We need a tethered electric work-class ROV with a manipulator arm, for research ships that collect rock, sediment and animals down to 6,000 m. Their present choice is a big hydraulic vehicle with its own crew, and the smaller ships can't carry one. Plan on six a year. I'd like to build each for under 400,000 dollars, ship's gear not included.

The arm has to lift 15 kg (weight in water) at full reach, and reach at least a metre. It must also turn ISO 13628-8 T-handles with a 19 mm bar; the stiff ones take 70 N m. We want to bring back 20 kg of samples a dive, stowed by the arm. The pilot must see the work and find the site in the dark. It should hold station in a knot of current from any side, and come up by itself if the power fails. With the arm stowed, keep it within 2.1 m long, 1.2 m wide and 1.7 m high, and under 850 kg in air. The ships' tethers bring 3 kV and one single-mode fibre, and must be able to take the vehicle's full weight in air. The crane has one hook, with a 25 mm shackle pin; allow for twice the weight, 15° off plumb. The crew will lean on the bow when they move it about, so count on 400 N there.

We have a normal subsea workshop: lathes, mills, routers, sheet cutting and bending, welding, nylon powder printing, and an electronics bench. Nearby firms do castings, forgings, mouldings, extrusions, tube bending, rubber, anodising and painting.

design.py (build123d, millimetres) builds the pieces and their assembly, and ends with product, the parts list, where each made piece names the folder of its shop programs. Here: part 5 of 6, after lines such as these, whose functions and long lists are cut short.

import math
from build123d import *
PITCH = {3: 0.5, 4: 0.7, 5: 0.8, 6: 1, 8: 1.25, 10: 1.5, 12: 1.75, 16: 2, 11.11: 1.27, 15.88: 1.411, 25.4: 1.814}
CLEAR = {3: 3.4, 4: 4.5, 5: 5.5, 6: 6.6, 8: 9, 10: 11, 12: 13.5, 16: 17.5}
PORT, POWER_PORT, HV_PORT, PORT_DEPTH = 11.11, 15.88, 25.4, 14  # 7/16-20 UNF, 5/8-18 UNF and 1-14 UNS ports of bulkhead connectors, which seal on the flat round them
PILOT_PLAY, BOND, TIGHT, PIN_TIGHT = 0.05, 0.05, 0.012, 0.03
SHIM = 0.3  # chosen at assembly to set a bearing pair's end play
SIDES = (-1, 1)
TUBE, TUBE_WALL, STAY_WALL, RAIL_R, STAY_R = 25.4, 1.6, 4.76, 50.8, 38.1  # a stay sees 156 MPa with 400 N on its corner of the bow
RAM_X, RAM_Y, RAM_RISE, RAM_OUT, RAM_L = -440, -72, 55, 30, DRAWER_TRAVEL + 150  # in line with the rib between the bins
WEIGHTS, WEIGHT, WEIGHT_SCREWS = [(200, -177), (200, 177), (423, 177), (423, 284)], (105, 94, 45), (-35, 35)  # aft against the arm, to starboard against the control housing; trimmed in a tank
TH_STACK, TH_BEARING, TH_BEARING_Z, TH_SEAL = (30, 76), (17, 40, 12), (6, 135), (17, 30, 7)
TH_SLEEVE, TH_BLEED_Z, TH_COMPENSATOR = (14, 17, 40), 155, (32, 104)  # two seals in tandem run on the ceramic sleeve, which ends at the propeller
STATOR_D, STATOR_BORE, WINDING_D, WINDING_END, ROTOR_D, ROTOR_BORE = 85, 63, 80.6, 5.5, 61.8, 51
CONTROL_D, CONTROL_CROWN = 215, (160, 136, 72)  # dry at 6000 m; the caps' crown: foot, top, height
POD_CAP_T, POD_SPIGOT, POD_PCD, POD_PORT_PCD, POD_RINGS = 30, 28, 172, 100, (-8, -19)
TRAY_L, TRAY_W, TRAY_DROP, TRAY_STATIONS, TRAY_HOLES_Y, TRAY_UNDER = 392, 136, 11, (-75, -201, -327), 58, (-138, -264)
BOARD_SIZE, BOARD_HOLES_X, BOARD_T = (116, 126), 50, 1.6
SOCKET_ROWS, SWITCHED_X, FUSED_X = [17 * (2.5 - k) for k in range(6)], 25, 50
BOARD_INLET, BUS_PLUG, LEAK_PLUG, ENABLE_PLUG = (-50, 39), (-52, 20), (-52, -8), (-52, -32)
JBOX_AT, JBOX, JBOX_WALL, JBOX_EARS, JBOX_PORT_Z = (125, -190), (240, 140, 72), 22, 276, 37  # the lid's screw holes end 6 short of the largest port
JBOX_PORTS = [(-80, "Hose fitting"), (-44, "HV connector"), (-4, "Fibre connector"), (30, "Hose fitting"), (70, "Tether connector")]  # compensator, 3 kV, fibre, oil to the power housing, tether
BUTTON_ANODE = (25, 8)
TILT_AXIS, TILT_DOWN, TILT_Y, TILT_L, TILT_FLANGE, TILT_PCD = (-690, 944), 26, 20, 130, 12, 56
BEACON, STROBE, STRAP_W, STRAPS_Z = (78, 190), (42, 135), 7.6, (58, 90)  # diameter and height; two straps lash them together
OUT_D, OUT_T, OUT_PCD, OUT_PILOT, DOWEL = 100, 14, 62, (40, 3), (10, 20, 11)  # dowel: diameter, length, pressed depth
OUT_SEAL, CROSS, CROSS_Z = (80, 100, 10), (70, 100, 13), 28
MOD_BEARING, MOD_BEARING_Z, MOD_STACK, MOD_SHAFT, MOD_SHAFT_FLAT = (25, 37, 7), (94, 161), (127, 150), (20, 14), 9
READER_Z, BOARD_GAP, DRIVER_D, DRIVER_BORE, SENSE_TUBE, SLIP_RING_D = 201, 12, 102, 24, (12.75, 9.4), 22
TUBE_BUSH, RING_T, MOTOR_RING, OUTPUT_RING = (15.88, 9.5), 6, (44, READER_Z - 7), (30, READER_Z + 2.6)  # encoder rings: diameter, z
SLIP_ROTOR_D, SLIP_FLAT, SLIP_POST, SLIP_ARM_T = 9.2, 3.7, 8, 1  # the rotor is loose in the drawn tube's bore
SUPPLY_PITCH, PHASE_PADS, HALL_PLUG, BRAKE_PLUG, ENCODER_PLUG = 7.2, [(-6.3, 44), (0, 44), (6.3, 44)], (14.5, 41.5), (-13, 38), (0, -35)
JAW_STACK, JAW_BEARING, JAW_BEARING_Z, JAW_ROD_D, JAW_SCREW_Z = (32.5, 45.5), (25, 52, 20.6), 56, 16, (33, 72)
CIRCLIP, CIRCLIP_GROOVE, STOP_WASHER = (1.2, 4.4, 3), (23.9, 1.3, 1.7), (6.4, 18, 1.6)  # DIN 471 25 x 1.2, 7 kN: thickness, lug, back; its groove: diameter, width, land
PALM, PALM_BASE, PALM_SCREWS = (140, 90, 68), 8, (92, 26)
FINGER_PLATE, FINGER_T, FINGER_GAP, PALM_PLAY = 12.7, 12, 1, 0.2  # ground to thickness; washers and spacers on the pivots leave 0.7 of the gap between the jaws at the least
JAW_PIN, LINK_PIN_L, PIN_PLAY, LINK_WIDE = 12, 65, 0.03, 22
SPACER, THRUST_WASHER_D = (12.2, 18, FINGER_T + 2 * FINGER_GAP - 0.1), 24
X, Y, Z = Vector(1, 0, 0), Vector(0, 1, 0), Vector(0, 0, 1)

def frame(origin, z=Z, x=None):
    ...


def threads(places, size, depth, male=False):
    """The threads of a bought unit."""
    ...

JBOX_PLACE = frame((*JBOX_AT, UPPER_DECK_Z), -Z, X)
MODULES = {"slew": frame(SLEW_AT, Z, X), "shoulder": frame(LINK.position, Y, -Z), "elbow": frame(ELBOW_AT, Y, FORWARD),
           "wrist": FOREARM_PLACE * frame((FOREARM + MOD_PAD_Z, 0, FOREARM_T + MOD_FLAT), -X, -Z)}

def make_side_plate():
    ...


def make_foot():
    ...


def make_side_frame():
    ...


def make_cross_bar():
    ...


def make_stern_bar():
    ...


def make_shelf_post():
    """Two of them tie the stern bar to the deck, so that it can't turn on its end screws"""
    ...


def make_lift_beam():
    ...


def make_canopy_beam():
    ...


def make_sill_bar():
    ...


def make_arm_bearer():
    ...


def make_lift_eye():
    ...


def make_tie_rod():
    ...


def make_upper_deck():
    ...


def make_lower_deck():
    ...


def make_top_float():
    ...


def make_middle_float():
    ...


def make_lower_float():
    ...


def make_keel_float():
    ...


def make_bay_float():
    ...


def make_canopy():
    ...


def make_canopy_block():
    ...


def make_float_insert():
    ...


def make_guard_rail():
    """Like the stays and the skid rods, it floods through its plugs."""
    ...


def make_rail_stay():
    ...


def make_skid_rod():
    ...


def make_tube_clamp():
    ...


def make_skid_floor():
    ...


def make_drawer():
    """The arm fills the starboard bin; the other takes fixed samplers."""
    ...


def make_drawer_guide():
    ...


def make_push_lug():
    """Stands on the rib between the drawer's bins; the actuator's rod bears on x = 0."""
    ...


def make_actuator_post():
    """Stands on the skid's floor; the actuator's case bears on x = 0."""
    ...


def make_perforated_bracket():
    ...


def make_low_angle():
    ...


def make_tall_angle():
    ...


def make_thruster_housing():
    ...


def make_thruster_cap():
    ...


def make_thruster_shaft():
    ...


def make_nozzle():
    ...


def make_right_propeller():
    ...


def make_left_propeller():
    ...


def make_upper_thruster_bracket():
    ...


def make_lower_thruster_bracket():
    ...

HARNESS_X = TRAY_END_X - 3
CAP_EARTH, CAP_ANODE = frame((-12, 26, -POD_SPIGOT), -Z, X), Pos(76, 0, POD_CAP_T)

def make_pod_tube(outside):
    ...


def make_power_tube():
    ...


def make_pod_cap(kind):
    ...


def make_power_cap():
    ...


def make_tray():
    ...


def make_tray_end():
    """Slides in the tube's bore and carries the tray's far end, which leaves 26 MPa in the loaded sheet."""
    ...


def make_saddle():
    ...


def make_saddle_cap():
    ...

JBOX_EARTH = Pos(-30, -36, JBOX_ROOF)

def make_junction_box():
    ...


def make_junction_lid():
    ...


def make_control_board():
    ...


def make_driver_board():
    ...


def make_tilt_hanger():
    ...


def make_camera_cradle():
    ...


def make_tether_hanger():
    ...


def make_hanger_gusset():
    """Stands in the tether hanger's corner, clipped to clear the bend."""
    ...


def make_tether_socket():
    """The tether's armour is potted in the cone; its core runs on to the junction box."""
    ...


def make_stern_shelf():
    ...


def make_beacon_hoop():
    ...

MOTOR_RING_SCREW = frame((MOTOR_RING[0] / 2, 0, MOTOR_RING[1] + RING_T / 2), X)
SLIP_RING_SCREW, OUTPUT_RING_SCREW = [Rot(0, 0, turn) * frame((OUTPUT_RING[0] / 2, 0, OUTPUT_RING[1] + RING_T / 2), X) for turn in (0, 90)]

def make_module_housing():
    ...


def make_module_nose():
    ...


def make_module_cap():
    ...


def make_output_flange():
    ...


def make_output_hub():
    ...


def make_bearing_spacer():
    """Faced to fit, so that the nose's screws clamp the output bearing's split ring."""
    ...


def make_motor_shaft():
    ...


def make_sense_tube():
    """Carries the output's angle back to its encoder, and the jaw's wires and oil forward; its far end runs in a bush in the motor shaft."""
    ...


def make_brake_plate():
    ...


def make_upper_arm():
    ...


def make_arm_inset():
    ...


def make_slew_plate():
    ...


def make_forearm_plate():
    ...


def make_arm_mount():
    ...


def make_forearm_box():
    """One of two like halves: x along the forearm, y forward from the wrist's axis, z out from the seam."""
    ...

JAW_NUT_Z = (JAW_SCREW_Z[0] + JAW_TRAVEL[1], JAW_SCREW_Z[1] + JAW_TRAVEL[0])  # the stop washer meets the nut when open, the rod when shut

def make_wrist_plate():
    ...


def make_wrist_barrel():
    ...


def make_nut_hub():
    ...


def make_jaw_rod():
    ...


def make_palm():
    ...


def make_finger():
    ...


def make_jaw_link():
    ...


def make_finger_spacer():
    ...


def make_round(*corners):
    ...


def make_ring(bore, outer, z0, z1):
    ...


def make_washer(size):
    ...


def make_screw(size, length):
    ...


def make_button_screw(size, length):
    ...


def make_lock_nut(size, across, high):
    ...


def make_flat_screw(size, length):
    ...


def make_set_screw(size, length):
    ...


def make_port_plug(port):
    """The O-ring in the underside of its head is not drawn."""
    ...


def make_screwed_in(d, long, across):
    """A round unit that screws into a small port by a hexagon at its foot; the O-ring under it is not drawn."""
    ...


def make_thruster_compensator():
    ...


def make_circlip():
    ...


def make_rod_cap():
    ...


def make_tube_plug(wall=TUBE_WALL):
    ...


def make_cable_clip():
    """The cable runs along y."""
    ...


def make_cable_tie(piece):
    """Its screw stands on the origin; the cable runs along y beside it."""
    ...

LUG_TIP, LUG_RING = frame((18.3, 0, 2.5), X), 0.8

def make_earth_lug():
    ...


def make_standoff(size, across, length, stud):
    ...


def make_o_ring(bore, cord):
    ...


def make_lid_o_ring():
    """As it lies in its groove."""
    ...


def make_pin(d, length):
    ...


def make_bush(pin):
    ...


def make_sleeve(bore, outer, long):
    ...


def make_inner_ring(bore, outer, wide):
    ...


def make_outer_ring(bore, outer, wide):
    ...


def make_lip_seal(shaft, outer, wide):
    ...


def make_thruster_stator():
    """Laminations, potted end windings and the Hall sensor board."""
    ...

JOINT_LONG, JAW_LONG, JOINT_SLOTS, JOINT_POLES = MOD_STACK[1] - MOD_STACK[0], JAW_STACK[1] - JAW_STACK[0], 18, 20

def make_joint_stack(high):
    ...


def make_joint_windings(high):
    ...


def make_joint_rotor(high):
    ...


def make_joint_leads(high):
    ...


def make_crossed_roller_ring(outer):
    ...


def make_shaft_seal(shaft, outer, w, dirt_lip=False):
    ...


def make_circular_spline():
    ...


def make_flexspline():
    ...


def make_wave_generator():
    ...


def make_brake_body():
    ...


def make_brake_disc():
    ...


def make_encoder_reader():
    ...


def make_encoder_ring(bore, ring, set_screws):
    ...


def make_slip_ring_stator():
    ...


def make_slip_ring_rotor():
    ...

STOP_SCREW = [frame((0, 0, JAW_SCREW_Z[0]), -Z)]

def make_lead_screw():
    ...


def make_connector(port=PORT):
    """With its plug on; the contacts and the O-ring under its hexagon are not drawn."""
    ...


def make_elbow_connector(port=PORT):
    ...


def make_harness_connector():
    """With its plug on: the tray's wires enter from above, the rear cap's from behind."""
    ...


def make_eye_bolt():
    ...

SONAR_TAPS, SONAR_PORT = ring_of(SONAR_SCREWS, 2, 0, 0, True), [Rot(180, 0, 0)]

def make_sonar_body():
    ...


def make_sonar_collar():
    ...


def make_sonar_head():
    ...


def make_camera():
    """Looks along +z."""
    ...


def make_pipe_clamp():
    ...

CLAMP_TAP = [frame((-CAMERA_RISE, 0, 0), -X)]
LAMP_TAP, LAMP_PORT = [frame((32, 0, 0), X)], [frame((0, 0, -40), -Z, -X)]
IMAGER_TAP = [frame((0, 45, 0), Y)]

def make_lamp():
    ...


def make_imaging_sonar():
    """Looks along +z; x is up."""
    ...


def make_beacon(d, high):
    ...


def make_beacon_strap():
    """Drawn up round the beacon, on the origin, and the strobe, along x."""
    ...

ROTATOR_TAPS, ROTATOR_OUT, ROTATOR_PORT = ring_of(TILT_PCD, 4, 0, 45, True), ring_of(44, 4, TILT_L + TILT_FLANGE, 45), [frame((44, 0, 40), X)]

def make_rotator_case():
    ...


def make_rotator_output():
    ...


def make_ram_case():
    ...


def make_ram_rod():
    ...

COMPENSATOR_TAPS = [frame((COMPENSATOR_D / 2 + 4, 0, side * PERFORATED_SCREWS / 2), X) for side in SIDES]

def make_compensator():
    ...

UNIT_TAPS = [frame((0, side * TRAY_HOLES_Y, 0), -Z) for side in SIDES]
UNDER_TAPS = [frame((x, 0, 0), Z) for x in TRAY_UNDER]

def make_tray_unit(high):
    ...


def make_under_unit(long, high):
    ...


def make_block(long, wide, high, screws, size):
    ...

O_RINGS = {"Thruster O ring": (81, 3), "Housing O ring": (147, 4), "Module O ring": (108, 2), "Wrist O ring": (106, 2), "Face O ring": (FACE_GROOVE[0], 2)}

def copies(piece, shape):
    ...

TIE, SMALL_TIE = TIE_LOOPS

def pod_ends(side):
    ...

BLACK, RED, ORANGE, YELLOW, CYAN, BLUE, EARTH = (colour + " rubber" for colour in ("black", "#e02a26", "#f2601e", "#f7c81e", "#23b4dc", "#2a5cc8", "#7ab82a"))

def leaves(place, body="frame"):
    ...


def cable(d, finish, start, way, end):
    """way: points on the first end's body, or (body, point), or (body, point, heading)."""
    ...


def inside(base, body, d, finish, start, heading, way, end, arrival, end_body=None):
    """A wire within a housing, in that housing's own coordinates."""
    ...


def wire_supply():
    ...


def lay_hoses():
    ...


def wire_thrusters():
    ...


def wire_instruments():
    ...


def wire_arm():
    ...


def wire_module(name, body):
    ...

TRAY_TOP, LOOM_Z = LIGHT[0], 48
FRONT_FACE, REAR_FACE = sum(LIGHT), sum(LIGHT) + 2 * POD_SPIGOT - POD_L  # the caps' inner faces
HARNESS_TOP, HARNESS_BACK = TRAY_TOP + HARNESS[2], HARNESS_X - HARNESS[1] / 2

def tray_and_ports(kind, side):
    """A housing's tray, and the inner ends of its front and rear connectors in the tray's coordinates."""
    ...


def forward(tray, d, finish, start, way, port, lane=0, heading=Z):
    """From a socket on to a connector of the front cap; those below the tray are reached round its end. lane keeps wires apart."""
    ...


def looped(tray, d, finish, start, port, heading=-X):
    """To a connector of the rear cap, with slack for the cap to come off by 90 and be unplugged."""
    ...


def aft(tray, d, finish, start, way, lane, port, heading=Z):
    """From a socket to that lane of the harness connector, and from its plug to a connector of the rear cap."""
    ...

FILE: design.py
def wire_control_housing():
    tray, front, rear = tray_and_ports("Control", -1)
    board, computer, multiplexer = TRAY_STATIONS
    link, skid, tilt, depth, computer_top = rear[6], rear[4], front[2], front[0], TRAY_TOP + 36

    def socket(x, y, high=7):
        return board + x, y, TRAY_TOP + 10 + BOARD_T + high

    def over(y, lane):
        return [(computer - 50, (y + lane) / 2, LOOM_Z), (HARNESS_X + 16, lane, LOOM_Z - 4)]

    for y, k in zip(SOCKET_ROWS, (5, 6, 4, 1, 3)):  # cameras, sonars, beacon: supply and data
        shift = (front[k].Y or 32 * (k == 4)) - y
        forward(tray, 2, RED, socket(FUSED_X, y), [(board + FUSED_X + 6, y + 0.25 * shift, max(35, 0.8 * front[k].Z))], front[k], 1.2)
        lane = 0.8 * (front[k].Y or 28 * (k == 4)) + 4 * (front[k].Z < 0) - 8 * (k == 6)
        forward(tray, 1.5, BLUE, (multiplexer + 45, lane, TRAY_TOP + 28), [(multiplexer + 62, lane, LOOM_Z + 8), (computer, lane, LOOM_Z + 10), (board + 20, lane, LOOM_Z + 8)], front[k], -1.2)
    forward(tray, 2, ORANGE, socket(SWITCHED_X, SOCKET_ROWS[5]), [(board + SWITCHED_X + 14, tilt.Y, 36)], tilt, 1.2)
    for port, lane in ((tilt, -41), (depth, 43)):  # the tilt unit's CAN, the depth sensor
        forward(tray, 1.5, BLUE, (computer + 40, lane, computer_top), [(computer + 52, lane, LOOM_Z + 1), (board + 20, lane, LOOM_Z)], port, -1.2)
    for y, lane, port in zip(SOCKET_ROWS, (28, 21, 7, -14, -21), (rear[3], rear[1], skid, rear[0], link)):  # two lamps, the drawer, the other two lamps
        aft(tray, 2, ORANGE, socket(SWITCHED_X, y), [(board + SWITCHED_X - 20, y, LOOM_Z - 2), (board - 85, y, LOOM_Z), *over(y, lane)], lane, port)
    for side, finish in zip(SIDES, (RED, BLACK)):  # 24 V in, by a PTFE wire of 14 AWG for each pole
        y, lane = BOARD_INLET[1] + side * SUPPLY_PITCH / 2, 14 + 1.6 * side
        aft(tray, 2.5, finish, socket(BOARD_INLET[0], y, 16), [(board - 64, y - 7, LOOM_Z + 3), (computer - 50, lane, LOOM_Z + 4), (HARNESS_X + 16, lane, LOOM_Z - 4)], lane, link + Y * 1.6 * side)
    aft(tray, 1.5, YELLOW, socket(*ENABLE_PLUG, 4), [(board - 62, ENABLE_PLUG[1], LOOM_Z - 6), *over(ENABLE_PLUG[1], -28)], -28, link)  # the drives' enable
    for lane, port in ((-7, link), (0, skid)):  # drive CAN to thrusters and arm; payload CAN to compensators and drawer
        aft(tray, 1.5, BLUE, (computer - 30, lane, computer_top), over(lane, lane), lane, port)
    looped(tray, 1.5, YELLOW, (multiplexer - 52, 10, TRAY_TOP + 28), rear[2], (-1, 0, 1))  # the fibre's patch lead
    inside(tray, "frame", 2, RED, socket(FUSED_X, SOCKET_ROWS[5]), Z, [(board + 36, -50, 34), (board - 30, -50, 30)], (computer + 59, -44, 28), -X)  # 24 V to the computer
    inside(tray, "frame", 1.5, BLUE, socket(*BUS_PLUG, 4), Z, [], (computer + 59, BUS_PLUG[1], 30), -X)
    inside(tray, "frame", 1.5, YELLOW, socket(*LEAK_PLUG, 4), Z, [(board - 57, -18, 28), (board - 62, -55, 22), (board - 62, -72, 4), (board - 62, -64, -22), (board - 62, -47, -44)], (board - 62, 0, -62), Y)  # its bared ends are the leak probes
    return tray

def wire_power_housing():
    tray, front, rear = tray_and_ports("Power", 1)
    forward_drive, auxiliary, aft_drive = TRAY_STATIONS
    arm, supply, link, lamp, drive_face, drive_top = front[3], front[5], rear[3], rear[6], forward_drive + 59, TRAY_TOP + 42
    inside(tray, "frame", 4, RED, tuple(supply), -X, [], (sum(TRAY_UNDER) / 2 + 190, supply.Y - 3, supply.Z), -X)  # 3 kV to the tether converter

    # The forward drive's 300 V, and its four axes: front ports 0, 2, 1 and 4
    inside(tray, "frame", 4, RED, (auxiliary + 59, 20, 20), X, [], (forward_drive - 59, 20, 20), X)
    for port in (front[0], front[2]):
        inside(tray, "frame", 3, BLACK, (drive_face, port.Y, port.Z), X, [], tuple(port), X)
    forward(tray, 3, BLACK, (forward_drive + 25, 0, drive_top), [], front[1], heading=(1, 0, 1))
    inside(tray, "frame", 3, BLACK, (drive_face, 30, 24), X, [(1, 29.5, 8), (1, 29, -24), (1, 14, -38), (FRONT_FACE + 3, 0.5, -39), (FRONT_FACE + 16, 0, -39)], tuple(front[4]), X)

    # The aft drive's four axes: rear ports 0, 1, 2 and 4
    for lane, k in ((-28, 0), (-10, 1), (10, 2), (-19, 4)):
        aft(tray, 3, BLACK, (aft_drive - 59, lane, HARNESS_TOP + 14), [], lane, rear[k], -X)

    # The auxiliary converter's 48 V to the arm, and its 24 V to the link; the link's lamp core goes straight out again
    inside(tray, "frame", 4, RED, (auxiliary, -52, 26), -Y, [(auxiliary + 5, -66, 20), (auxiliary + 16, -72, 4), (auxiliary + 32, -66, -11), (auxiliary + 60, -56, -15), (-30, -54, -14), (FRONT_FACE + 4, arm.Y - 1, arm.Z)], tuple(arm), X)
    aft(tray, 3, RED, (auxiliary - 30, 28, TRAY_TOP + 34), [(auxiliary - 48, 28, LOOM_Z + 4), (HARNESS_X + 18, 28, LOOM_Z + 2)], 28, link)
    inside(tray, "frame", 2, ORANGE, tuple(lamp), X, [(REAR_FACE, lamp.Y, lamp.Z), (REAR_FACE + 16, link.Y / 2, (lamp.Z + link.Z) / 2), (REAR_FACE, link.Y, link.Z + 3)], tuple(link), -X)

    # Drive CAN and enable: link -> aft drive -> forward drive -> arm
    aft(tray, 1.5, BLUE, (aft_drive - 59, 19, HARNESS_TOP + 14), [], 19, link, -X)
    inside(tray, "frame", 1.5, BLUE, (aft_drive + 40, -20, drive_top), Z, [(aft_drive + 50, -20, LOOM_Z + 5), (forward_drive - 50, -20, LOOM_Z + 5)], (forward_drive - 40, -20, drive_top), -Z)
    forward(tray, 1.5, BLUE, (drive_face, arm.Y + 3.5, 30), [], arm, 3.5, X)

    tip, (inlet, far_cap) = (CAP_EARTH * LUG_TIP).position, pod_ends(1)
    inside(inlet, "frame", 2, EARTH, tip, X, [(20, 18, -33), (33, 0, -35), (47, -17, -34), (50, -25, -24), (50, -25, -8)], (50, -25, POD_CAP_T - 12), Z)  # the red lead's earth core
    inside(far_cap, "frame", 2, EARTH, tip, X, [(30, 20, -34), (40, -5, -37), (24, -28, -38), (3, -14, -39)], (0, -3, REAR_FACE - HARNESS_BACK - POD_SPIGOT), -Z)
    inside(tray, "frame", 2, EARTH, (HARNESS_X, 0, HARNESS_TOP), Z, [], (aft_drive - 59, 0, HARNESS_TOP + 14), X)
    return tray


def link_units(tray):
    """From the middle unit to the one behind it and the one under the tray."""
    _, middle, last = TRAY_STATIONS
    inside(tray, "frame", 3, YELLOW, (middle - 59, 20, 20), -X, [], (last + 59, 20, 20), -X)
    inside(tray, "frame", 4, RED, (middle, 48, -20), Y, [(middle, 66, -13), (middle, 72, 4), (middle, 66, 19)], (middle, 52, 25), -Y)


def wire_junction_box():
    for (x, _), d, finish in zip((JBOX_PORTS[1], JBOX_PORTS[2], JBOX_PORTS[4]), (4, 2, 4), (RED, YELLOW, RED)):
        inside(JBOX_PLACE, "frame", d, finish, (x, JBOX[1] / 2 - 12, JBOX_PORT_Z), -Y, [], (0.75 * x, 15, 28), -Y)
    cable(2, EARTH, leaves(JBOX_PLACE * JBOX_EARTH * LUG_TIP), [], leaves(JBOX_PLACE * frame((8, -15, 22), Y)))


wire_supply()
lay_hoses()
wire_thrusters()
wire_instruments()
wire_arm()
for module, housed_in in zip(MODULES, ("frame", "shoulder", "forearm", "forearm")):
    wire_module(module, housed_in)
link_units(wire_control_housing())
link_units(wire_power_housing())
wire_junction_box()

ALU, SHEET_ALU, STAINLESS = "aluminium 6061-T6", "aluminium 5052-H32", "stainless steel 316"
FOAM = "foam"
TITANIUM = "titanium grade 5"  # Ti-6Al-4V, annealed: the dry control housing bears the full sea pressure
STOCK_GRADES = {FOAM: "syntactic foam block of glass microspheres in epoxy, 0.545 g/cm3 or 34 lb/ft3, rated 6000 m, proof-tested to 76 MPa"}
THRUSTER_MOTOR = "frameless torque motor 85 x 46, bore 51, 4.8 N m, 300 V 3.6 A, Hall sensors"
JOINT_MOTOR = "frameless torque motor 85 x 23, bore 51, 2.4 N m, Hall sensors"
SHORT_MOTOR = "frameless torque motor 85 x 13, bore 51, 1.4 N m, slow winding of 2.3 A, Hall sensors"
REDUCER = "strain wave reducer, high-torque cup component set 32 with a hollow wave generator, 160 to 1, 250 N m at 700 rpm, 484 peak"
WRIST_REDUCER = "strain wave reducer, cup component set 32 with a hollow wave generator, 30 to 1, 54 N m at 2000 rpm, 100 peak"
CROSSED_ROLLER = "crossed roller bearing 70 x 100 x 13, split outer ring, 27.7 kN"
JOINT_BRAKE = "wet-running spring-applied brake 2.5 N m, 24 V 10 W, bore 20, 80 x 20"
ENCODER = "dual absolute magnetic encoder, two rings on set-screw hubs and a reader, 18 bit, 5 V"
SLIP_RING = "capsule slip ring 22 x 28 with a torque arm, 12 ways, 5 A"
LEAD_SCREW = "lead screw Tr12 x 2 with a round bronze nut"
SCANNING_SONAR = "scanning sonar 325 kHz, 24 V 15 W, 6000 m"
CAMERA = "zoom camera, 24 V 8 W, 6000 m"
LAMP = "LED lamp 5000 lm, 24 V 50 W, 6000 m"
TILT_UNIT = "self-compensated oil-filled rotary actuator with a worm gear, 14 N m, 24 V 1 A, CAN"
DRAWER_ACTUATOR = "self-compensated oil-filled linear actuator, stroke 500, 500 N, self-locking, 24 V 3 A, CAN"


def made(folder, material, finish, **more):
    return {"folder": folder, "material": material, "finish": finish, **more}


def bought(what, material, finish, grams, tapped_holes=None):
    return {"bought": what, "material": material, "finish": finish, "grams": grams, **({"threads": tapped_holes} if tapped_holes else {})}


def bought_screw(kind, size):
    """Stainless in the sea; the reducers' screws, which stand in oil, are of class 12.9."""
    material, finish = ("alloy steel 42CrMo4", "blackened steel") if kind == "Steel screw" else (STAINLESS, "stainless steel")
    return {"bought": {"Button screw": "ISO7380 ", "Flat screw": "ISO10642 ", "Set screw": "ISO4026 "}.get(kind, "ISO4762 ") + size, "material": material, "finish": finish}


def in_port(what, material, finish, grams, port=PORT, long=12):
    """A bought part that screws into a connector's port."""
    return bought(what, material, finish, grams, threads([Pos()], port, long, True))


def standoff_threads(size, length, stud):
    return threads([Pos(0, 0, -1.5 * PITCH[size])], size, stud - 1.5 * PITCH[size], True) + threads([Pos(0, 0, length)], size, stud)


def spin(turns, *levels):
    return {f"{level} thruster {k}": 360 * turns for level in levels for k in (1, 2, 3, 4)}


if __name__ == "__main__":
    assembly = Compound(children=[
        *copies("Side plate", make_side_plate()),  # Side plate
        *copies("Foot", make_foot()),  # Foot
        *copies("Side frame", make_side_frame()),  # Side frame
        *copies("Cross bar", make_cross_bar()),  # Cross bar
        *copies("Stern bar", make_stern_bar()),  # Stern bar
        *copies("Shelf post", make_shelf_post()),  # Shelf post
        *copies("Lift beam", make_lift_beam()),  # Lift beam
        *copies("Canopy beam", make_canopy_beam()),  # Canopy beam
        *copies("Sill bar", make_sill_bar()),  # Sill bar
        *copies("Arm bearer", make_arm_bearer()),  # Arm bearer
        *copies("Lift eye", make_lift_eye()),  # Lift eye
        *copies("Tie rod", make_tie_rod()),  # Tie rod
        *copies("Upper deck", make_upper_deck()),  # Upper deck
        *copies("Lower deck", make_lower_deck()),  # Lower deck
        *copies("Top float", make_top_float()),  # Top float
        *copies("Middle float", make_middle_float()),  # Middle float
        *copies("Lower float", make_lower_float()),  # Lower float
        *copies("Keel float", make_keel_float()),  # Keel float
        *copies("Bay float", make_bay_float()),  # Bay float
        *copies("Canopy", make_canopy()),  # Canopy
        *copies("Canopy block", make_canopy_block()),  # Canopy block
        *copies("Float insert", make_float_insert()),  # Float insert
        *copies("Guard rail", make_guard_rail()),  # Guard rail
        *copies("Rail stay", make_rail_stay()),  # Rail stay
        *copies("Skid rod", make_skid_rod()),  # Skid rod
        *copies("Tube clamp", make_tube_clamp()),  # Tube clamp
        *copies("Skid floor", make_skid_floor()),  # Skid floor
        *copies("Sample drawer", make_drawer()),  # Sample drawer
        *copies("Drawer guide", make_drawer_guide()),  # Drawer guide
        *copies("Push lug", make_push_lug()),  # Push lug
        *copies("Actuator post", make_actuator_post()),  # Actuator post
        *copies("Perforated bracket", make_perforated_bracket()),  # Perforated bracket
        *copies("Low angle", make_low_angle()),  # Low angle
        *copies("Tall angle", make_tall_angle()),  # Tall angle
        *copies("Thruster housing", make_thruster_housing()),  # Thruster housing
        *copies("Thruster cap", make_thruster_cap()),  # Thruster cap
        *copies("Thruster shaft", make_thruster_shaft()),  # Thruster shaft
        *copies("Nozzle", make_nozzle()),  # Nozzle
        *copies("Right propeller", make_right_propeller()),  # Right propeller
        *copies("Left propeller", make_left_propeller()),  # Left propeller
        *copies("Upper thruster bracket", make_upper_thruster_bracket()),  # Upper thruster bracket
        *copies("Lower thruster bracket", make_lower_thruster_bracket()),  # Lower thruster bracket
        *copies("Control tube", make_pod_tube(CONTROL_D)),  # Control tube
        *copies("Control cap", make_pod_cap("Control")),  # Control cap
        *copies("Power tube", make_power_tube()),  # Power tube
        *copies("Power cap", make_power_cap()),  # Power cap
        *copies("Tray", make_tray()),  # Tray
        *copies("Tray end", make_tray_end()),  # Tray end
        *copies("Saddle", make_saddle()),  # Saddle
        *copies("Saddle cap", make_saddle_cap()),  # Saddle cap
        *copies("Junction box", make_junction_box()),  # Junction box
        *copies("Junction lid", make_junction_lid()),  # Junction lid
        *copies("Control board", make_control_board()),  # Control board
        *copies("Driver board", make_driver_board()),  # Driver board
        *copies("Tilt hanger", make_tilt_hanger()),  # Tilt hanger
        *copies("Camera cradle", make_camera_cradle()),  # Camera cradle
        *copies("Tether hanger", make_tether_hanger()),  # Tether hanger
        *copies("Hanger gusset", make_hanger_gusset()),  # Hanger gusset
        *copies("Tether socket", make_tether_socket()),  # Tether socket
        *copies("Stern shelf", make_stern_shelf()),  # Stern shelf
        *copies("Beacon hoop", make_beacon_hoop()),  # Beacon hoop
        *copies("Module housing", make_module_housing()),  # Module housing
        *copies("Module nose", make_module_nose()),  # Module nose
        *copies("Module cap", make_module_cap()),  # Module cap
        *copies("Output flange", make_output_flange()),  # Output flange
        *copies("Output hub", make_output_hub()),  # Output hub
        *copies("Bearing spacer", make_bearing_spacer()),  # Bearing spacer
        *copies("Motor shaft", make_motor_shaft()),  # Motor shaft
        *copies("Sense tube", make_sense_tube()),  # Sense tube
        *copies("Brake plate", make_brake_plate()),  # Brake plate
        *copies("Upper arm", make_upper_arm()),  # Upper arm
        *copies("Arm inset", make_arm_inset()),  # Arm inset
        *copies("Slew plate", make_slew_plate()),  # Slew plate
        *copies("Forearm plate", make_forearm_plate()),  # Forearm plate
        *copies("Arm mount", make_arm_mount()),  # Arm mount
        *copies("Forearm box", make_forearm_box()),  # Forearm box
        *copies("Wrist plate", make_wrist_plate()),  # Wrist plate
        *copies("Wrist barrel", make_wrist_barrel()),  # Wrist barrel
        *copies("Nut hub", make_nut_hub()),  # Nut hub
        *copies("Jaw rod", make_jaw_rod()),  # Jaw rod
        *copies("Palm", make_palm()),  # Palm
        *copies("Finger", make_finger()),  # Finger
        *copies("Jaw link", make_jaw_link()),  # Jaw link
        *copies("Finger spacer", make_finger_spacer()),  # Finger spacer
        *copies("Thruster stator", make_thruster_stator()),  # Thruster stator
        *copies("Thruster rotor", make_ring(ROTOR_BORE, ROTOR_D, 0, TH_STACK[1] - TH_STACK[0])),  # Thruster rotor
        *copies("Thruster bearing inner ring", make_inner_ring(*TH_BEARING)),  # Thruster bearing inner ring
        *copies("Thruster bearing outer ring", make_outer_ring(*TH_BEARING)),  # Thruster bearing outer ring
        *copies("Thruster seal", make_shaft_seal(*TH_SEAL, dirt_lip=True)),  # Thruster seal
        *copies("Seal sleeve", make_sleeve(*TH_SLEEVE)),  # Seal sleeve
        *copies("Thruster compensator", make_thruster_compensator()),  # Thruster compensator
        *copies("Bleed screw", make_button_screw(5, 8)),  # Bleed screw
        *copies("Thruster O ring", make_o_ring(*O_RINGS["Thruster O ring"])),  # Thruster O ring
        *copies("Housing O ring", make_o_ring(*O_RINGS["Housing O ring"])),  # Housing O ring
        *copies("Module O ring", make_o_ring(*O_RINGS["Module O ring"])),  # Module O ring
        *copies("Wrist O ring", make_o_ring(*O_RINGS["Wrist O ring"])),  # Wrist O ring
        *copies("Face O ring", make_o_ring(*O_RINGS["Face O ring"])),  # Face O ring
        *copies("Lid O ring", make_lid_o_ring()),  # Lid O ring
        *copies("Thruster shim", make_ring(33, TH_BEARING[1] - 0.1, 0, SHIM)),  # Thruster shim
        *copies("Motor shim", make_ring(31, MOD_BEARING[1] - 0.1, 0, SHIM)),  # Motor shim
        *copies("Joint stator", make_joint_stack(JOINT_LONG)),  # Joint stator
        *copies("Joint windings", make_joint_windings(JOINT_LONG)),  # Joint windings
        *copies("Joint leads", make_joint_leads(JOINT_LONG)),  # Joint leads
        *copies("Joint rotor", make_joint_rotor(JOINT_LONG)),  # Joint rotor
        *copies("Jaw stator", make_joint_stack(JAW_LONG)),  # Jaw stator
        *copies("Jaw windings", make_joint_windings(JAW_LONG)),  # Jaw windings
        *copies("Jaw leads", make_joint_leads(JAW_LONG)),  # Jaw leads
        *copies("Jaw rotor", make_joint_rotor(JAW_LONG)),  # Jaw rotor
        *copies("Wrist stator", make_joint_stack(JAW_LONG)),  # Wrist stator
        *copies("Wrist windings", make_joint_windings(JAW_LONG)),  # Wrist windings
        *copies("Wrist leads", make_joint_leads(JAW_LONG)),  # Wrist leads
        *copies("Wrist rotor", make_joint_rotor(JAW_LONG)),  # Wrist rotor
        *copies("Wrist circular spline", make_circular_spline()),  # Wrist circular spline
        *copies("Wrist flexspline", make_flexspline()),  # Wrist flexspline
        *copies("Wrist wave generator", make_wave_generator()),  # Wrist wave generator
        *copies("Circular spline", make_circular_spline()),  # Circular spline
        *copies("Flexspline", make_flexspline()),  # Flexspline
        *copies("Wave generator", make_wave_generator()),  # Wave generator
        *copies("Crossed roller inner ring", make_crossed_roller_ring(False)),  # Crossed roller inner ring
        *copies("Crossed roller outer ring", make_crossed_roller_ring(True)),  # Crossed roller outer ring
        *copies("Motor bearing inner ring", make_inner_ring(*MOD_BEARING)),  # Motor bearing inner ring
        *copies("Motor bearing outer ring", make_outer_ring(*MOD_BEARING)),  # Motor bearing outer ring
        *copies("Output seal", make_shaft_seal(*OUT_SEAL)),  # Output seal
        *copies("Output dowel", make_pin(*DOWEL[:2])),  # Output dowel
        *copies("Pad dowel", make_pin(*DOWEL[:2])),  # Pad dowel
        *copies("Tube bush", make_ring(SENSE_TUBE[0], TUBE_BUSH[0], 0, TUBE_BUSH[1])),  # Tube bush
        *copies("Brake body", make_brake_body()),  # Brake body
        *copies("Brake disc", make_brake_disc()),  # Brake disc
        *copies("Encoder reader", make_encoder_reader()),  # Encoder reader
        *copies("Motor encoder ring", make_encoder_ring(MOD_SHAFT[0], MOTOR_RING, [MOTOR_RING_SCREW])),  # Motor encoder ring
        *copies("Output encoder ring", make_encoder_ring(SENSE_TUBE[0], OUTPUT_RING, [OUTPUT_RING_SCREW, SLIP_RING_SCREW])),  # Output encoder ring
        *copies("Slip ring stator", make_slip_ring_stator()),  # Slip ring stator
        *copies("Slip ring rotor", make_slip_ring_rotor()),  # Slip ring rotor
        *copies("Standoff M3x30", make_standoff(3, 5.5, 30, 6)),  # Standoff M3x30
        *copies("Standoff M3x12", make_standoff(3, 5.5, 12, 6)),  # Standoff M3x12
        *copies("Standoff M3x8", make_standoff(3, 5.5, SLIP_POST, 6)),  # Standoff M3x8
        *copies("Standoff M4x10", make_standoff(4, 7, 10, 8)),  # Standoff M4x10
        *copies("Jaw bearing inner ring", make_inner_ring(*JAW_BEARING)),  # Jaw bearing inner ring
        *copies("Jaw bearing outer ring", make_outer_ring(*JAW_BEARING)),  # Jaw bearing outer ring
        *copies("Lead screw", make_lead_screw()),  # Lead screw
        *copies("Lead nut", make_ring(12.1, 20, *JAW_NUT_Z)),  # Lead nut
        *copies("Stop washer", make_ring(*STOP_WASHER[:2], 0, STOP_WASHER[2])),  # Stop washer
        *copies("Hub circlip", make_circlip()),  # Hub circlip
        *copies("Rod seal", make_lip_seal(JAW_ROD_D, JAW_ROD_D + 8, 5)),  # Rod seal
        *copies("Link pin", make_pin(JAW_PIN, LINK_PIN_L)),  # Link pin
        *copies("Pivot pin", make_pin(JAW_PIN, PALM[1])),  # Pivot pin
        *copies("Link bush", make_bush(JAW_PIN)),  # Link bush
        *copies("Thrust washer", make_ring(SPACER[0], THRUST_WASHER_D, 0, FINGER_GAP)),  # Thrust washer
        *copies("Bulkhead connector", make_connector()),  # Bulkhead connector
        *copies("Elbow connector", make_elbow_connector()),  # Elbow connector
        *copies("Oil connector", make_connector()),  # Oil connector
        *copies("Oil elbow", make_elbow_connector(POWER_PORT)),  # Oil elbow
        *copies("Link connector", make_connector(POWER_PORT)),  # Link connector
        *copies("Power connector", make_connector(POWER_PORT)),  # Power connector
        *copies("HV connector", make_connector(HV_PORT)),  # HV connector
        *copies("Tether connector", make_connector(HV_PORT)),  # Tether connector
        *copies("Fibre connector", make_connector()),  # Fibre connector
        *copies("Harness connector", make_harness_connector()),  # Harness connector
        *copies("Depth sensor", make_screwed_in(18, 34, 19)),  # Depth sensor
        *copies("Vent valve", make_screwed_in(16, 22, 19)),  # Vent valve
        *copies("Hose fitting", make_connector()),  # Hose fitting
        *copies("Port plug", make_port_plug(PORT)),  # Port plug
        *copies("Power port plug", make_port_plug(POWER_PORT)),  # Power port plug
        *copies("Filler plug", make_port_plug(HV_PORT)),  # Filler plug
        *copies("Rod cap", make_rod_cap()),  # Rod cap
        *copies("Tube plug", make_tube_plug()),  # Tube plug
        *copies("Stay plug", make_tube_plug(STAY_WALL)),  # Stay plug
        *copies("Cable clip", make_cable_clip()),  # Cable clip
        *copies("Cable tie", make_cable_tie(TIE)),  # Cable tie
        *copies("Small cable tie", make_cable_tie(SMALL_TIE)),  # Small cable tie
        *copies("Earth lug", make_earth_lug()),  # Earth lug
        *copies("Eye bolt", make_eye_bolt()),  # Eye bolt
        *copies("Sonar body", make_sonar_body()),  # Sonar body
        *copies("Sonar collar", make_sonar_collar()),  # Sonar collar
        *copies("Sonar head", make_sonar_head()),  # Sonar head
        *copies("Camera", make_camera()),  # Camera
        *copies("Camera window", make_ring(0, 61.9, 98, 106)),  # Camera window
        *copies("Camera clamp", make_pipe_clamp()),  # Camera clamp
        *copies("Lamp", make_lamp()),  # Lamp
        *copies("Lamp window", make_ring(0, 47.9, 44, 49)),  # Lamp window
        *copies("Imaging sonar", make_imaging_sonar()),  # Imaging sonar
        *copies("Beacon", make_beacon(*BEACON)),  # Beacon
        *copies("Strobe", make_beacon(*STROBE)),  # Strobe
        *copies("Beacon strap", make_beacon_strap()),  # Beacon strap
        *copies("Rotator case", make_rotator_case()),  # Rotator case
        *copies("Rotator output", make_rotator_output()),  # Rotator output
        *copies("Drawer actuator case", make_ram_case()),  # Drawer actuator case
        *copies("Drawer actuator rod", make_ram_rod()),  # Drawer actuator rod
        *copies("Compensator", make_compensator()),  # Compensator
        *copies("Computer", make_tray_unit(36)),  # Computer
        *copies("Fibre multiplexer", make_tray_unit(28)),  # Fibre multiplexer
        *copies("Thruster drive", make_tray_unit(42)),  # Thruster drive
        *copies("Auxiliary converter", make_tray_unit(34)),  # Auxiliary converter
        *copies("Inertial unit", make_under_unit(160, 40)),  # Inertial unit
        *copies("Tether converter", make_under_unit(380, 44)),  # Tether converter
        *copies("Terminal block", make_block(116, 30, 18, (-50, 50), 4)),  # Terminal block
        *copies("Anode", make_block(60, 60, 21, (0,), 8)),  # Anode
        *copies("Button anode", make_ring(CLEAR[5], BUTTON_ANODE[0], 0, BUTTON_ANODE[1])),  # Button anode
        *copies("Trim weight", make_block(*WEIGHT, WEIGHT_SCREWS, 8)),  # Trim weight
        *copies("Washer M5", make_washer(5)),  # Washer M5
        *copies("Washer M6", make_washer(6)),  # Washer M6
        *copies("Washer M8", make_washer(8)),  # Washer M8
        *copies("Washer M10", make_washer(10)),  # Washer M10
        *copies("Washer M12", make_washer(12)),  # Washer M12
        *copies("Tether plug", make_round((0, 12), (34 - BOND, 12), (20 - BOND, -55), (20 - BOND, -120, 2), (0, -120))),  # Tether plug
        *copies("Large washer M10", make_ring(10.5, 40, 0, 1.5)),  # Large washer M10
        *copies("Lock nut M4", make_lock_nut(4, 7, 5)),  # Lock nut M4
        *copies("Lock nut M10", make_lock_nut(10, 16, 11.4)),  # Lock nut M10
        *copies("Lock nut M12", make_lock_nut(12, 18, 14.4)),  # Lock nut M12
        *copies("Screw M3x6", make_screw(3, 6)),  # Screw M3x6
        *copies("Screw M3x30", make_screw(3, 30)),  # Screw M3x30
        *copies("Screw M4x8", make_screw(4, 8)),  # Screw M4x8
        *copies("Screw M4x12", make_screw(4, 12)),  # Screw M4x12
        *copies("Screw M4x16", make_screw(4, 16)),  # Screw M4x16
        *copies("Screw M4x20", make_screw(4, 20)),  # Screw M4x20
        *copies("Screw M4x25", make_screw(4, 25)),  # Screw M4x25
        *copies("Screw M4x35", make_screw(4, 35)),  # Screw M4x35
        *copies("Screw M5x12", make_screw(5, 12)),  # Screw M5x12
        *copies("Screw M5x14", make_screw(5, 14)),  # Screw M5x14
        *copies("Screw M5x30", make_screw(5, 30)),  # Screw M5x30
        *copies("Screw M6x16", make_screw(6, 16)),  # Screw M6x16
        *copies("Screw M6x20", make_screw(6, 20)),  # Screw M6x20
        *copies("Screw M6x40", make_screw(6, 40)),  # Screw M6x40
        *copies("Screw M8x12", make_screw(8, 12)),  # Screw M8x12
        *copies("Screw M8x16", make_screw(8, 16)),  # Screw M8x16
        *copies("Screw M8x20", make_screw(8, 20)),  # Screw M8x20
        *copies("Screw M8x25", make_screw(8, 25)),  # Screw M8x25
        *copies("Screw M8x30", make_screw(8, 30)),  # Screw M8x30
        *copies("Screw M8x35", make_screw(8, 35)),  # Screw M8x35
        *copies("Screw M8x40", make_screw(8, 40)),  # Screw M8x40
        *copies("Screw M8x45", make_screw(8, 45)),  # Screw M8x45
        *copies("Screw M8x65", make_screw(8, 65)),  # Screw M8x65
        *copies("Screw M8x70", make_screw(8, 70)),  # Screw M8x70
        *copies("Screw M8x90", make_screw(8, 90)),  # Screw M8x90
        *copies("Screw M10x25", make_screw(10, 25)),  # Screw M10x25
        *copies("Screw M10x35", make_screw(10, 35)),  # Screw M10x35
        *copies("Screw M10x60", make_screw(10, 60)),  # Screw M10x60
        *copies("Screw M10x70", make_screw(10, 70)),  # Screw M10x70
        *copies("Screw M10x200", make_screw(10, 200)),  # Screw M10x200
        *copies("Screw M10x220", make_screw(10, 220)),  # Screw M10x220
        *copies("Screw M12x50", make_screw(12, 50)),  # Screw M12x50
        *copies("Screw M12x80", make_screw(12, 80)),  # Screw M12x80
        *copies("Screw M16x40", make_screw(16, 40)),  # Screw M16x40
        *copies("Button screw M4x12", make_button_screw(4, 12)),  # Button screw M4x12
        *copies("Button screw M6x20", make_button_screw(6, 20)),  # Button screw M6x20
        *copies("Button screw M8x35", make_button_screw(8, 35)),  # Button screw M8x35
        *copies("Button screw M8x55", make_button_screw(8, 55)),  # Button screw M8x55
        *copies("Button screw M10x50", make_button_screw(10, 50)),  # Button screw M10x50
        *copies("Button screw M10x60", make_button_screw(10, 60)),  # Button screw M10x60
        *copies("Steel screw M5x25", make_screw(5, 25)),  # Steel screw M5x25
        *copies("Steel screw M8x30", make_screw(8, 30)),  # Steel screw M8x30
        *copies("Flat screw M6x25", make_flat_screw(6, 25)),  # Flat screw M6x25
        *copies("Set screw M3x8", make_set_screw(3, 8)),  # Set screw M3x8
        *copies("Set screw M3x10", make_set_screw(3, 10)),  # Set screw M3x10
    ])

    product = {
        "name": "Deep sampling ROV",
        "yearly": 6,
        "pieces": {
            "Side plate": made("side_plate", "HDPE", "#141414 plastic"),
            "Foot": made("foot", "HDPE", "#141414 plastic"),
            "Side frame": made("side_frame", ALU, "aluminium"),
            "Cross bar": made("cross_bar", ALU, "#18181a anodised aluminium"),
            "Stern bar": made("stern_bar", ALU, "#18181a anodised aluminium"),
            "Shelf post": made("shelf_post", ALU, "#18181a anodised aluminium"),
            "Lift beam": made("lift_beam", ALU, "#18181a anodised aluminium"),
            "Canopy beam": made("canopy_beam", ALU, "#18181a anodised aluminium"),
            "Sill bar": made("sill_bar", ALU, "aluminium"),
            "Arm bearer": made("arm_bearer", ALU, "#18181a anodised aluminium"),
            "Lift eye": made("lift_eye", STAINLESS, "stainless steel"),
            "Tie rod": made("tie_rod", ALU, "aluminium"),
            "Upper deck": made("upper_deck", ALU, "#18181a anodised aluminium"),
            "Lower deck": made("lower_deck", ALU, "#18181a anodised aluminium"),
            "Top float": made("top_float", FOAM, "#f7d400 paint", stock=STOCK_GRADES[FOAM]),
            "Middle float": made("middle_float", FOAM, "#f7d400 paint", stock=STOCK_GRADES[FOAM]),
            "Lower float": made("lower_float", FOAM, "#f7d400 paint", stock=STOCK_GRADES[FOAM]),
            "Keel float": made("keel_float", FOAM, "#f7d400 paint", stock=STOCK_GRADES[FOAM]),
            "Bay float": made("bay_float", FOAM, "#f7d400 paint", stock=STOCK_GRADES[FOAM]),
            "Canopy": made("canopy", FOAM, "#f7d400 paint", stock=STOCK_GRADES[FOAM]),
            "Canopy block": made("canopy_block", FOAM, "#f7d400 paint", stock=STOCK_GRADES[FOAM]),
            "Float insert": made("float_insert", STAINLESS, "stainless steel"),
            "Guard rail": made("guard_rail", STAINLESS, "stainless steel"),
            "Rail stay": made("rail_stay", STAINLESS, "stainless steel"),
            "Skid rod": made("skid_rod", STAINLESS, "stainless steel"),
            "Tube clamp": made("tube_clamp", "HDPE", "#141414 plastic"),
            "Skid floor": made("skid_floor", "HDPE", "#141414 plastic"),
            "Sample drawer": made("sample_drawer", "HDPE", "#141414 plastic"),
            "Drawer guide": made("drawer_guide", "HDPE", "#141414 plastic"),
            "Push lug": made("push_lug", "HDPE", "#141414 plastic"),
            "Actuator post": made("actuator_post", "HDPE", "#141414 plastic"),
            "Perforated bracket": made("perforated_bracket", STAINLESS, "stainless steel"),
            "Low angle": made("low_angle", STAINLESS, "stainless steel"),
            "Tall angle": made("tall_angle", STAINLESS, "stainless steel"),
            "Thruster housing": made("thruster_housing", ALU, "#18181a anodised aluminium"),
            "Thruster cap": made("thruster_cap", ALU, "#18181a anodised aluminium"),
            "Thruster shaft": made("thruster_shaft", STAINLESS, "stainless steel"),
            "Nozzle": made("nozzle", "PA12", "#141414 plastic"),
            "Right propeller": made("right_propeller", "PA12", "#c8142d plastic"),
            "Left propeller": made("left_propeller", "PA12", "#c8142d plastic"),
            "Upper thruster bracket": made("upper_thruster_bracket", STAINLESS, "stainless steel"),
            "Lower thruster bracket": made("lower_thruster_bracket", STAINLESS, "stainless steel"),
            "Control tube": made("control_tube", TITANIUM, "titanium"),
            "Control cap": made("control_cap", TITANIUM, "titanium"),
            "Power tube": made("power_tube", ALU, "#18181a anodised aluminium"),
            "Power cap": made("power_cap", ALU, "#18181a anodised aluminium"),
            "Tray": made("tray", SHEET_ALU, "aluminium"),
            "Tray end": made("tray_end", "acetal (POM)", "white plastic"),
            "Saddle": made("saddle", "HDPE", "#141414 plastic"),
            "Saddle cap": made("saddle_cap", "HDPE", "#141414 plastic"),
            "Junction box": made("junction_box", ALU, "#18181a anodised aluminium"),
            "Junction lid": made("junction_lid", "acrylic", "clear"),
            "Control board": made("control_board", "FR4", "green plastic"),
            "Driver board": made("driver_board", "FR4", "green plastic"),
            "Tilt hanger": made("tilt_hanger", STAINLESS, "stainless steel"),
            "Camera cradle": made("camera_cradle", SHEET_ALU, "#f2c200 paint"),
            "Tether hanger": made("tether_hanger", STAINLESS, "stainless steel"),
            "Hanger gusset": made("hanger_gusset", STAINLESS, "stainless steel"),
            "Tether socket": made("tether_socket", STAINLESS, "stainless steel"),
            "Stern shelf": made("stern_shelf", STAINLESS, "stainless steel"),
            "Beacon hoop": made("beacon_hoop", STAINLESS, "stainless steel"),
            "Module housing": made("module_housing", ALU, "#18181a anodised aluminium"),
            "Module nose": made("module_nose", ALU, "#d8262e anodised aluminium"),
            "Module cap": made("module_cap", ALU, "#d8262e anodised aluminium"),
            "Output flange": made("output_flange", ALU, "#18181a anodised aluminium"),
            "Output hub": made("output_hub", ALU, "aluminium"),
            "Bearing spacer": made("bearing_spacer", ALU, "aluminium"),
            "Motor shaft": made("motor_shaft", "steel C45", "steel"),
            "Sense tube": made("sense_tube", STAINLESS, "stainless steel"),
            "Brake plate": made("brake_plate", ALU, "aluminium"),
            "Upper arm": made("upper_arm", ALU, "#d8262e anodised aluminium"),
            "Arm inset": made("arm_inset", "HDPE", "#141414 plastic"),
            "Slew plate": made("slew_plate", ALU, "#18181a anodised aluminium"),
            "Forearm plate": made("forearm_plate", ALU, "#18181a anodised aluminium"),
            "Arm mount": made("arm_mount", ALU, "#18181a anodised aluminium"),
            "Forearm box": made("forearm_box", "PA12", "#262624 plastic"),
            "Wrist plate": made("wrist_plate", ALU, "#18181a anodised aluminium"),
            "Wrist barrel": made("wrist_barrel", ALU, "#18181a anodised aluminium"),
            "Nut hub": made("nut_hub", "steel C45", "steel"),
            "Jaw rod": made("jaw_rod", STAINLESS, "stainless steel"),
            "Palm": made("palm", ALU, "aluminium"),

            "Finger": made("finger", STAINLESS, "stainless steel"),
            "Jaw link": made("jaw_link", STAINLESS, "stainless steel"),
            "Finger spacer": made("finger_spacer", "acetal (POM)", "white plastic"),
            "Thruster stator": bought(THRUSTER_MOTOR, "laminated silicon steel, copper", "copper", 760),
            "Thruster rotor": bought(THRUSTER_MOTOR, "steel ring with neodymium magnets", "nickel", 340),
            "Thruster bearing inner ring": bought("angular contact ball bearing 7203, 17 x 40 x 12", "bearing steel", "bright steel", 20),
            "Thruster bearing outer ring": bought("angular contact ball bearing 7203, 17 x 40 x 12", "bearing steel", "bright steel", 45),
            "Thruster seal": bought("pressure-rated rotary shaft seal 17 x 30 x 7 with a dirt lip, fkm, 5 bar at 3000 rpm", "rubber FKM", "black rubber", 8),
            "Seal sleeve": bought("zirconia shaft sleeve 14 x 17 x 40, plunge-ground to h8 and Ra 0.2, 1200 HV", "zirconia ceramic", "white plastic", 17.5),
            "Thruster compensator": in_port("screw-in spring-loaded oil compensator 40 ml, 0.5 bar, 7/16-20, with a level rod and a fill valve", "acetal", "#141414 plastic", 105),
            "Bleed screw": in_port("stainless sealing screw M5 x 8 with an O-ring under its head", "stainless steel 316", "stainless steel", 2, 5, 8),
            "Thruster O ring": {"bought": "ORING %gx%g" % O_RINGS["Thruster O ring"], "finish": "black rubber"},
            "Housing O ring": {"bought": "ORING %gx%g" % O_RINGS["Housing O ring"], "finish": "black rubber"},
            "Module O ring": {"bought": "ORING %gx%g" % O_RINGS["Module O ring"], "finish": "black rubber"},
            "Wrist O ring": {"bought": "ORING %gx%g" % O_RINGS["Wrist O ring"], "finish": "black rubber"},
            "Face O ring": {"bought": "ORING %gx%g" % O_RINGS["Face O ring"], "finish": "black rubber"},
            "Lid O ring": bought("O-ring 186 x 3, nbr 70, laid in a rectangular groove", "rubber NBR", "black rubber", 5.2),
            "Thruster shim": bought("bearing shim 33 x 40 x 0.3", "spring steel", "bright steel", 0.9),
            "Motor shim": bought("bearing shim 31 x 37 x 0.3", "spring steel", "bright steel", 0.7),
            "Joint stator": bought(JOINT_MOTOR, "laminated silicon steel", "steel", 290),
            "Joint windings": bought(JOINT_MOTOR, "copper, potted", "copper", 170),
            "Joint leads": bought(JOINT_MOTOR, "copper wire in ptfe, glass-epoxy board", "green", 3.5),
            "Joint rotor": bought(JOINT_MOTOR, "steel ring with neodymium magnets", "nickel", 191),
            "Jaw stator": bought(SHORT_MOTOR, "laminated silicon steel", "steel", 164),
            "Jaw windings": bought(SHORT_MOTOR, "copper, potted", "copper", 168),
            "Jaw leads": bought(SHORT_MOTOR, "copper wire in ptfe, glass-epoxy board", "green", 3.5),
            "Jaw rotor": bought(SHORT_MOTOR, "steel ring with neodymium magnets", "nickel", 120),
            "Wrist stator": bought(SHORT_MOTOR, "laminated silicon steel", "steel", 164),
            "Wrist windings": bought(SHORT_MOTOR, "copper, potted", "copper", 168),
            "Wrist leads": bought(SHORT_MOTOR, "copper wire in ptfe, glass-epoxy board", "green", 3.5),
            "Wrist rotor": bought(SHORT_MOTOR, "steel ring with neodymium magnets", "nickel", 120),
            "Wrist circular spline": bought(WRIST_REDUCER, "cast iron", "grey steel", 445),
            "Wrist flexspline": bought(WRIST_REDUCER, "alloy steel", "bright steel", 178),
            "Wrist wave generator": bought(WRIST_REDUCER, "bearing steel", "bright steel", 267),
            "Circular spline": bought(REDUCER, "cast iron", "grey steel", 445),
            "Flexspline": bought(REDUCER, "alloy steel", "bright steel", 178),
            "Wave generator": bought(REDUCER, "bearing steel", "bright steel", 267),
            "Crossed roller inner ring": bought(CROSSED_ROLLER, "bearing steel", "ground steel", 150),
            "Crossed roller outer ring": bought(CROSSED_ROLLER, "bearing steel", "ground steel", 200),
            "Motor bearing inner ring": {"bought": "BEARING 6805", "finish": "bright steel"},
            "Motor bearing outer ring": {"bought": "BEARING 6805", "finish": "bright steel"},
            "Output seal": bought("rotary shaft seal 80 x 100 x 10, type A, nbr", "rubber", "black rubber", 62),
            "Output dowel": bought("dowel pin 10 m6 x 20, A4", "stainless steel 316", "stainless steel", 12.4),
            "Pad dowel": bought("dowel pin 10 m6 x 20, A4", "stainless steel 316", "stainless steel", 12.4),
            "Tube bush": bought("sintered bronze bush 1/2 x 5/8 x 3/8 inch", "sintered bronze", "bronze", 4.4),
            "Brake body": bought(JOINT_BRAKE, "mild steel S235", "zinc steel", 390),
            "Brake disc": bought(JOINT_BRAKE, "steel hub, disc with linings", "black linings", 45),
            "Encoder reader": bought(ENCODER, "FR4", "blue plastic", 25),
            "Motor encoder ring": bought(ENCODER, "steel with a magnetic rim", "blackened steel", 40, threads([MOTOR_RING_SCREW], 3, (MOTOR_RING[0] - MOD_SHAFT[0]) / 2)),
            "Output encoder ring": bought(ENCODER, "steel with a magnetic rim", "blackened steel", 20, threads([OUTPUT_RING_SCREW, SLIP_RING_SCREW], 3, (OUTPUT_RING[0] - SENSE_TUBE[0]) / 2)),
            "Slip ring stator": bought(SLIP_RING, "PA6", "black plastic", 14),
            "Slip ring rotor": bought(SLIP_RING, "brass", "brass", 6),
            "Standoff M3x30": bought("male-female hexagon standoff M3 x 30 + 6, 5.5 across flats, brass", "brass", "brass", 6.7, standoff_threads(3, 30, 6)),
            "Standoff M3x12": bought("male-female hexagon standoff M3 x 12 + 6, 5.5 across flats, brass", "brass", "brass", 2.6, standoff_threads(3, 12, 6)),
            "Standoff M3x8": bought("male-female hexagon standoff M3 x 8 + 6, 5.5 across flats, brass", "brass", "brass", 1.7, standoff_threads(3, SLIP_POST, 6)),
            "Standoff M4x10": bought("male-female hexagon standoff M4 x 10 + 8, 7 across flats, brass", "brass", "brass", 3.5, standoff_threads(4, 10, 8)),
            "Jaw bearing inner ring": bought("double-row angular contact ball bearing 3205, 25 x 52 x 20.6", "bearing steel", "bright steel", 60),
            "Jaw bearing outer ring": bought("double-row angular contact ball bearing 3205, 25 x 52 x 20.6", "bearing steel", "bright steel", 120),
            "Lead screw": bought(LEAD_SCREW, "steel C45", "bright steel", 36, threads([Pos(0, 0, JAW_SCREW_Z[1] + 12)], 8, 12, True) + threads(STOP_SCREW, 6, 21)),
            "Lead nut": bought(LEAD_SCREW, "phosphor bronze", "bronze", 32),
            "Stop washer": bought("large washer M6, 6.4 x 18 x 1.6, 300 HV", "steel C45", "zinc steel", 2.8),
            "Hub circlip": bought("shaft circlip DIN 471 25 x 1.2, groove 23.9 x 1.3", "spring steel", "blackened steel", 1.8),
            "Rod seal": bought("hydraulic rod seal 16 x 24 x 5, polyurethane u-cup, 400 bar", "polyurethane 93 shore a", "blue rubber", 1.2),
            "Link pin": bought("ground titanium dowel pin 12 m6 x 65", "titanium grade 5", "titanium", 32.5),
            "Pivot pin": bought("ground titanium dowel pin 12 m6 x 90", "titanium grade 5", "titanium", 45),
            "Link bush": bought("polymer plain bush for sea water, 12 x 14 x 10, 75 MPa", "filled PPS", "grey plastic", 0.66),
            "Thrust washer": bought("polymer thrust washer for sea water, 12 x 24 x 1", "filled PPS", "grey plastic", 0.55),
            "Bulkhead connector": in_port("wet-mate bulkhead connector, 7/16-20, 600 V 10 A, 700 bar, with its plug and locking sleeve", "titanium, chloroprene, acetal", "#d81e28 plastic", 55),
            "Elbow connector": in_port("right-angle wet-mate bulkhead connector, 7/16-20, 600 V 10 A, 700 bar, with its plug", "titanium, chloroprene", "black rubber", 50),
            "Oil connector": in_port("oil-tight bulkhead connector for a compensated housing, 7/16-20, 600 V 10 A, with its plug and locking sleeve", "PEEK, chloroprene, acetal", "#d81e28 plastic", 35),
            "Oil elbow": in_port("right-angle oil-through bulkhead connector for an oil-filled lead, 5/8-18, 8 contacts, 50 A in all, with its plug", "PEEK, chloroprene", "black rubber", 45, POWER_PORT),
            "Link connector": in_port("wet-mate bulkhead connector, 5/8-18, 10 contacts, 50 A in all, 700 bar, with its plug and locking sleeve", "titanium, chloroprene, acetal", "#d81e28 plastic", 85, POWER_PORT),
            "Power connector": in_port("oil-tight bulkhead connector for a compensated housing, 5/8-18, 10 contacts, 50 A in all, with its plug and locking sleeve", "PEEK, chloroprene, acetal", "#d81e28 plastic", 55, POWER_PORT),
            "HV connector": in_port("keyed dry-mate high-voltage bulkhead connector, 1-14, two poles and earth, 5 kV 10 A, with its plug and locking sleeve", "glass-epoxy, chloroprene", "#d81e28 plastic", 190, HV_PORT),
            "Tether connector": in_port("keyed dry-mate electro-optical bulkhead connector, 1-14, two poles and earth, 5 kV 10 A, one single-mode ferrule, with its plug", "glass-epoxy, chloroprene", "black rubber", 200, HV_PORT),
            "Fibre connector": in_port("dry-mate optical bulkhead connector, 7/16-20, one single-mode ferrule, 700 bar, with its plug", "titanium, zirconia, polyurethane", "#2a5cc8 plastic", 55),
            "Harness connector": bought("latching rectangular connector, 8 power contacts of 20 A and 40 of 10 A, 600 V, with its plug", "PBT-GF30", "grey plastic", 70),
            "Depth sensor": in_port("screw-in pressure transducer 700 bar, 7/16-20, 0.05%, RS-485", "titanium", "titanium", 45),
            "Vent valve": in_port("relief valve with a vacuum-test port, 7/16-20, opens at 0.7 bar inside, 700 bar outside", "titanium", "titanium", 28),
            "Hose fitting": in_port("self-sealing quick coupling for an oil hose, 7/16-20 with a face O-ring, with its locking sleeve", "acetal", "#d81e28 plastic", 30),
            "Port plug": in_port("blanking plug for a connector port, 7/16-20, with a face O-ring under its head", "anodised aluminium", "#18181a anodised aluminium", 4.2, PORT, 9),
            "Power port plug": in_port("blanking plug for a connector port, 5/8-18, with a face O-ring under its head", "anodised aluminium", "#18181a anodised aluminium", 7, POWER_PORT, 9),
            "Filler plug": in_port("blanking plug for a connector port, 1-14, with a face O-ring under its head", "anodised aluminium", "#18181a anodised aluminium", 18, HV_PORT, 9),
            "Rod cap": bought("soft end cap over a one-inch tube", "PVC", "black plastic", 5),
            "Tube plug": bought("ribbed plug with a drain hole for a one-inch tube", "polyethylene", "black plastic", 3),
            "Stay plug": bought("ribbed plug with a drain hole for a one-inch tube with a 4.76 mm wall", "polyethylene", "black plastic", 2.7),
            "Cable clip": bought("rubber-lined stainless cable clip for 9 mm, band 12 wide, M5", "stainless steel 316", "black rubber", 6),
            "Cable tie": bought("cable tie 4.8 x 200 with an M5 eye, drawn up on 13 mm and cut off", "PA6", "black plastic", 0.6),
            "Small cable tie": bought("cable tie 4.8 x 100 with an M5 eye, drawn up on 10 mm and cut off", "PA6", "black plastic", 0.5),
            "Earth lug": bought("insulated cable lug for an M4 earth stud and a wire of 2.5 mm2", "copper", "blue plastic", 1),
            "Eye bolt": bought("eye bolt DIN580 M10, 230 kg, stainless A2", "stainless steel 304", "stainless steel", 93, threads([Pos()], 10, 17, True)),
            "Sonar body": bought(SCANNING_SONAR, "titanium", "stainless steel", 4600, threads(SONAR_TAPS, 8, 16) + threads(SONAR_PORT, PORT, PORT_DEPTH)),
            "Sonar collar": bought(SCANNING_SONAR, "bronze", "brass", 1400),
            "Sonar head": bought(SCANNING_SONAR, "polyurethane boot, oil-filled", "#1b1b1f plastic", 1200),
            "Camera": bought(CAMERA, "titanium", "stainless steel", 1900),
            "Camera window": bought(CAMERA, "glass", "#10151c plastic", 70),
            "Camera clamp": bought("rubber-lined pipe clamp 78 with an M8 boss", "stainless steel 316", "#141414 plastic", 90, threads(CLAMP_TAP, 8, 13)),
            "Lamp": bought(LAMP, "aluminium", "aluminium", 520, threads(LAMP_TAP, 8, 12) + threads(LAMP_PORT, PORT, PORT_DEPTH)),
            "Lamp window": bought(LAMP, "glass", "clear", 25),
            "Imaging sonar": bought("multibeam imaging sonar 720 kHz, 24 V 20 W, 6000 m", "titanium", "stainless steel", 3800, threads(IMAGER_TAP, 8, 14)),
            "Beacon": bought("acoustic positioning beacon, 24 V 5 W, 6000 m", "aluminium", "#f1e2c6 plastic", 1900, threads([Rot(180, 0, 0)], 8, 14)),
            "Strobe": bought("recovery strobe with its own cells, 6000 m", "aluminium", "#f39a1e plastic", 420, threads([Rot(180, 0, 0)], 8, 14)),
            "Rotator case": bought(TILT_UNIT, "aluminium", "#18181a anodised aluminium", 1900, threads(ROTATOR_TAPS, 6, 14) + threads(ROTATOR_PORT, PORT, PORT_DEPTH)),
            "Rotator output": bought(TILT_UNIT, "stainless steel 316", "stainless steel", 450, threads(ROTATOR_OUT, 6, TILT_FLANGE)),
            "Drawer actuator case": bought(DRAWER_ACTUATOR, "aluminium", "#18181a anodised aluminium", 3000, threads([Pos(0, 0, RAM_OUT + RAM_L)], 8, 16)),
            "Drawer actuator rod": bought(DRAWER_ACTUATOR, "stainless steel 316", "stainless steel", 1100, threads([Rot(180, 0, 0)], 8, 16)),
            "Compensator": bought("spring-loaded oil compensator 1.2 l, 0.5 bar, with level and water-in-oil sensors on CAN, 24 V", "acetal", "#141414 plastic", 2900, threads(COMPENSATOR_TAPS, 8, 14)),
            "Computer": bought("embedded computer with network switch, two CAN buses and RS-485, 24 V 20 W", "aluminium", "#18181a anodised aluminium", 550, threads(UNIT_TAPS, 4, 10)),
            "Fibre multiplexer": bought("fibre multiplexer, Ethernet, video and serial, 24 V 8 W", "aluminium", "blue paint", 380, threads(UNIT_TAPS, 4, 10)),
            "Thruster drive": bought("pressure-tolerant four-axis brushless drive, 300 V, 10 A peak an axis, CAN", "aluminium", "#18181a anodised aluminium", 900, threads(UNIT_TAPS, 4, 10)),
            "Auxiliary converter": bought("pressure-tolerant isolated converter 300 V to 48 V 30 A and 24 V 20 A, fused, with a braking clamp", "aluminium", "aluminium", 950, threads(UNIT_TAPS, 4, 10)),
            "Inertial unit": bought("inertial unit, 24 V 3 W", "aluminium", "orange paint", 600, threads(UNDER_TAPS, 4, 10)),
            "Tether converter": bought("pressure-tolerant converter 3 kV to 300 V, 10 kW, fused, with a thermal cut-out and an earth-fault monitor", "copper, ferrite, aluminium", "grey steel", 7500, threads(UNDER_TAPS, 4, 10)),
            "Terminal block": bought("terminal block 3 kV, 6 ways, with a fibre splice holder", "PA6", "grey plastic", 90),
            "Anode": bought("zinc anode 60 x 60 x 21", "zinc", "zinc", 520),
            "Beacon strap": bought("cable tie 7.6 x 370, drawn up and cut off", "PA6", "black plastic", 4.8),
            "Button anode": bought("zinc button anode 25 x 8 for an M5 screw", "zinc", "zinc", 27),
            "Trim weight": bought("lead trim weight 5 kg", "lead", "dark grey paint", 4950),
            "Washer M5": {"bought": "ISO7089 M5", "finish": "stainless steel"},
            "Washer M6": {"bought": "ISO7089 M6", "finish": "stainless steel"},
            "Washer M8": {"bought": "ISO7089 M8", "finish": "stainless steel"},
            "Washer M10": {"bought": "ISO7089 M10", "finish": "stainless steel"},
            "Washer M12": {"bought": "ISO7089 M12", "finish": "stainless steel"},
            "Tether plug": bought("potted tether termination with its connector, 3 kV and fibre", "epoxy, chloroprene", "black rubber", 110),
            "Large washer M10": bought("penny washer M10, 40 x 1.5, stainless", "stainless steel 316", "stainless steel", 14),
            "Lock nut M4": {"bought": "ISO10511 M4", "finish": "stainless steel"},
            "Lock nut M10": {"bought": "ISO7040 M10", "finish": "stainless steel"},
            "Lock nut M12": {"bought": "ISO7040 M12", "finish": "stainless steel"},
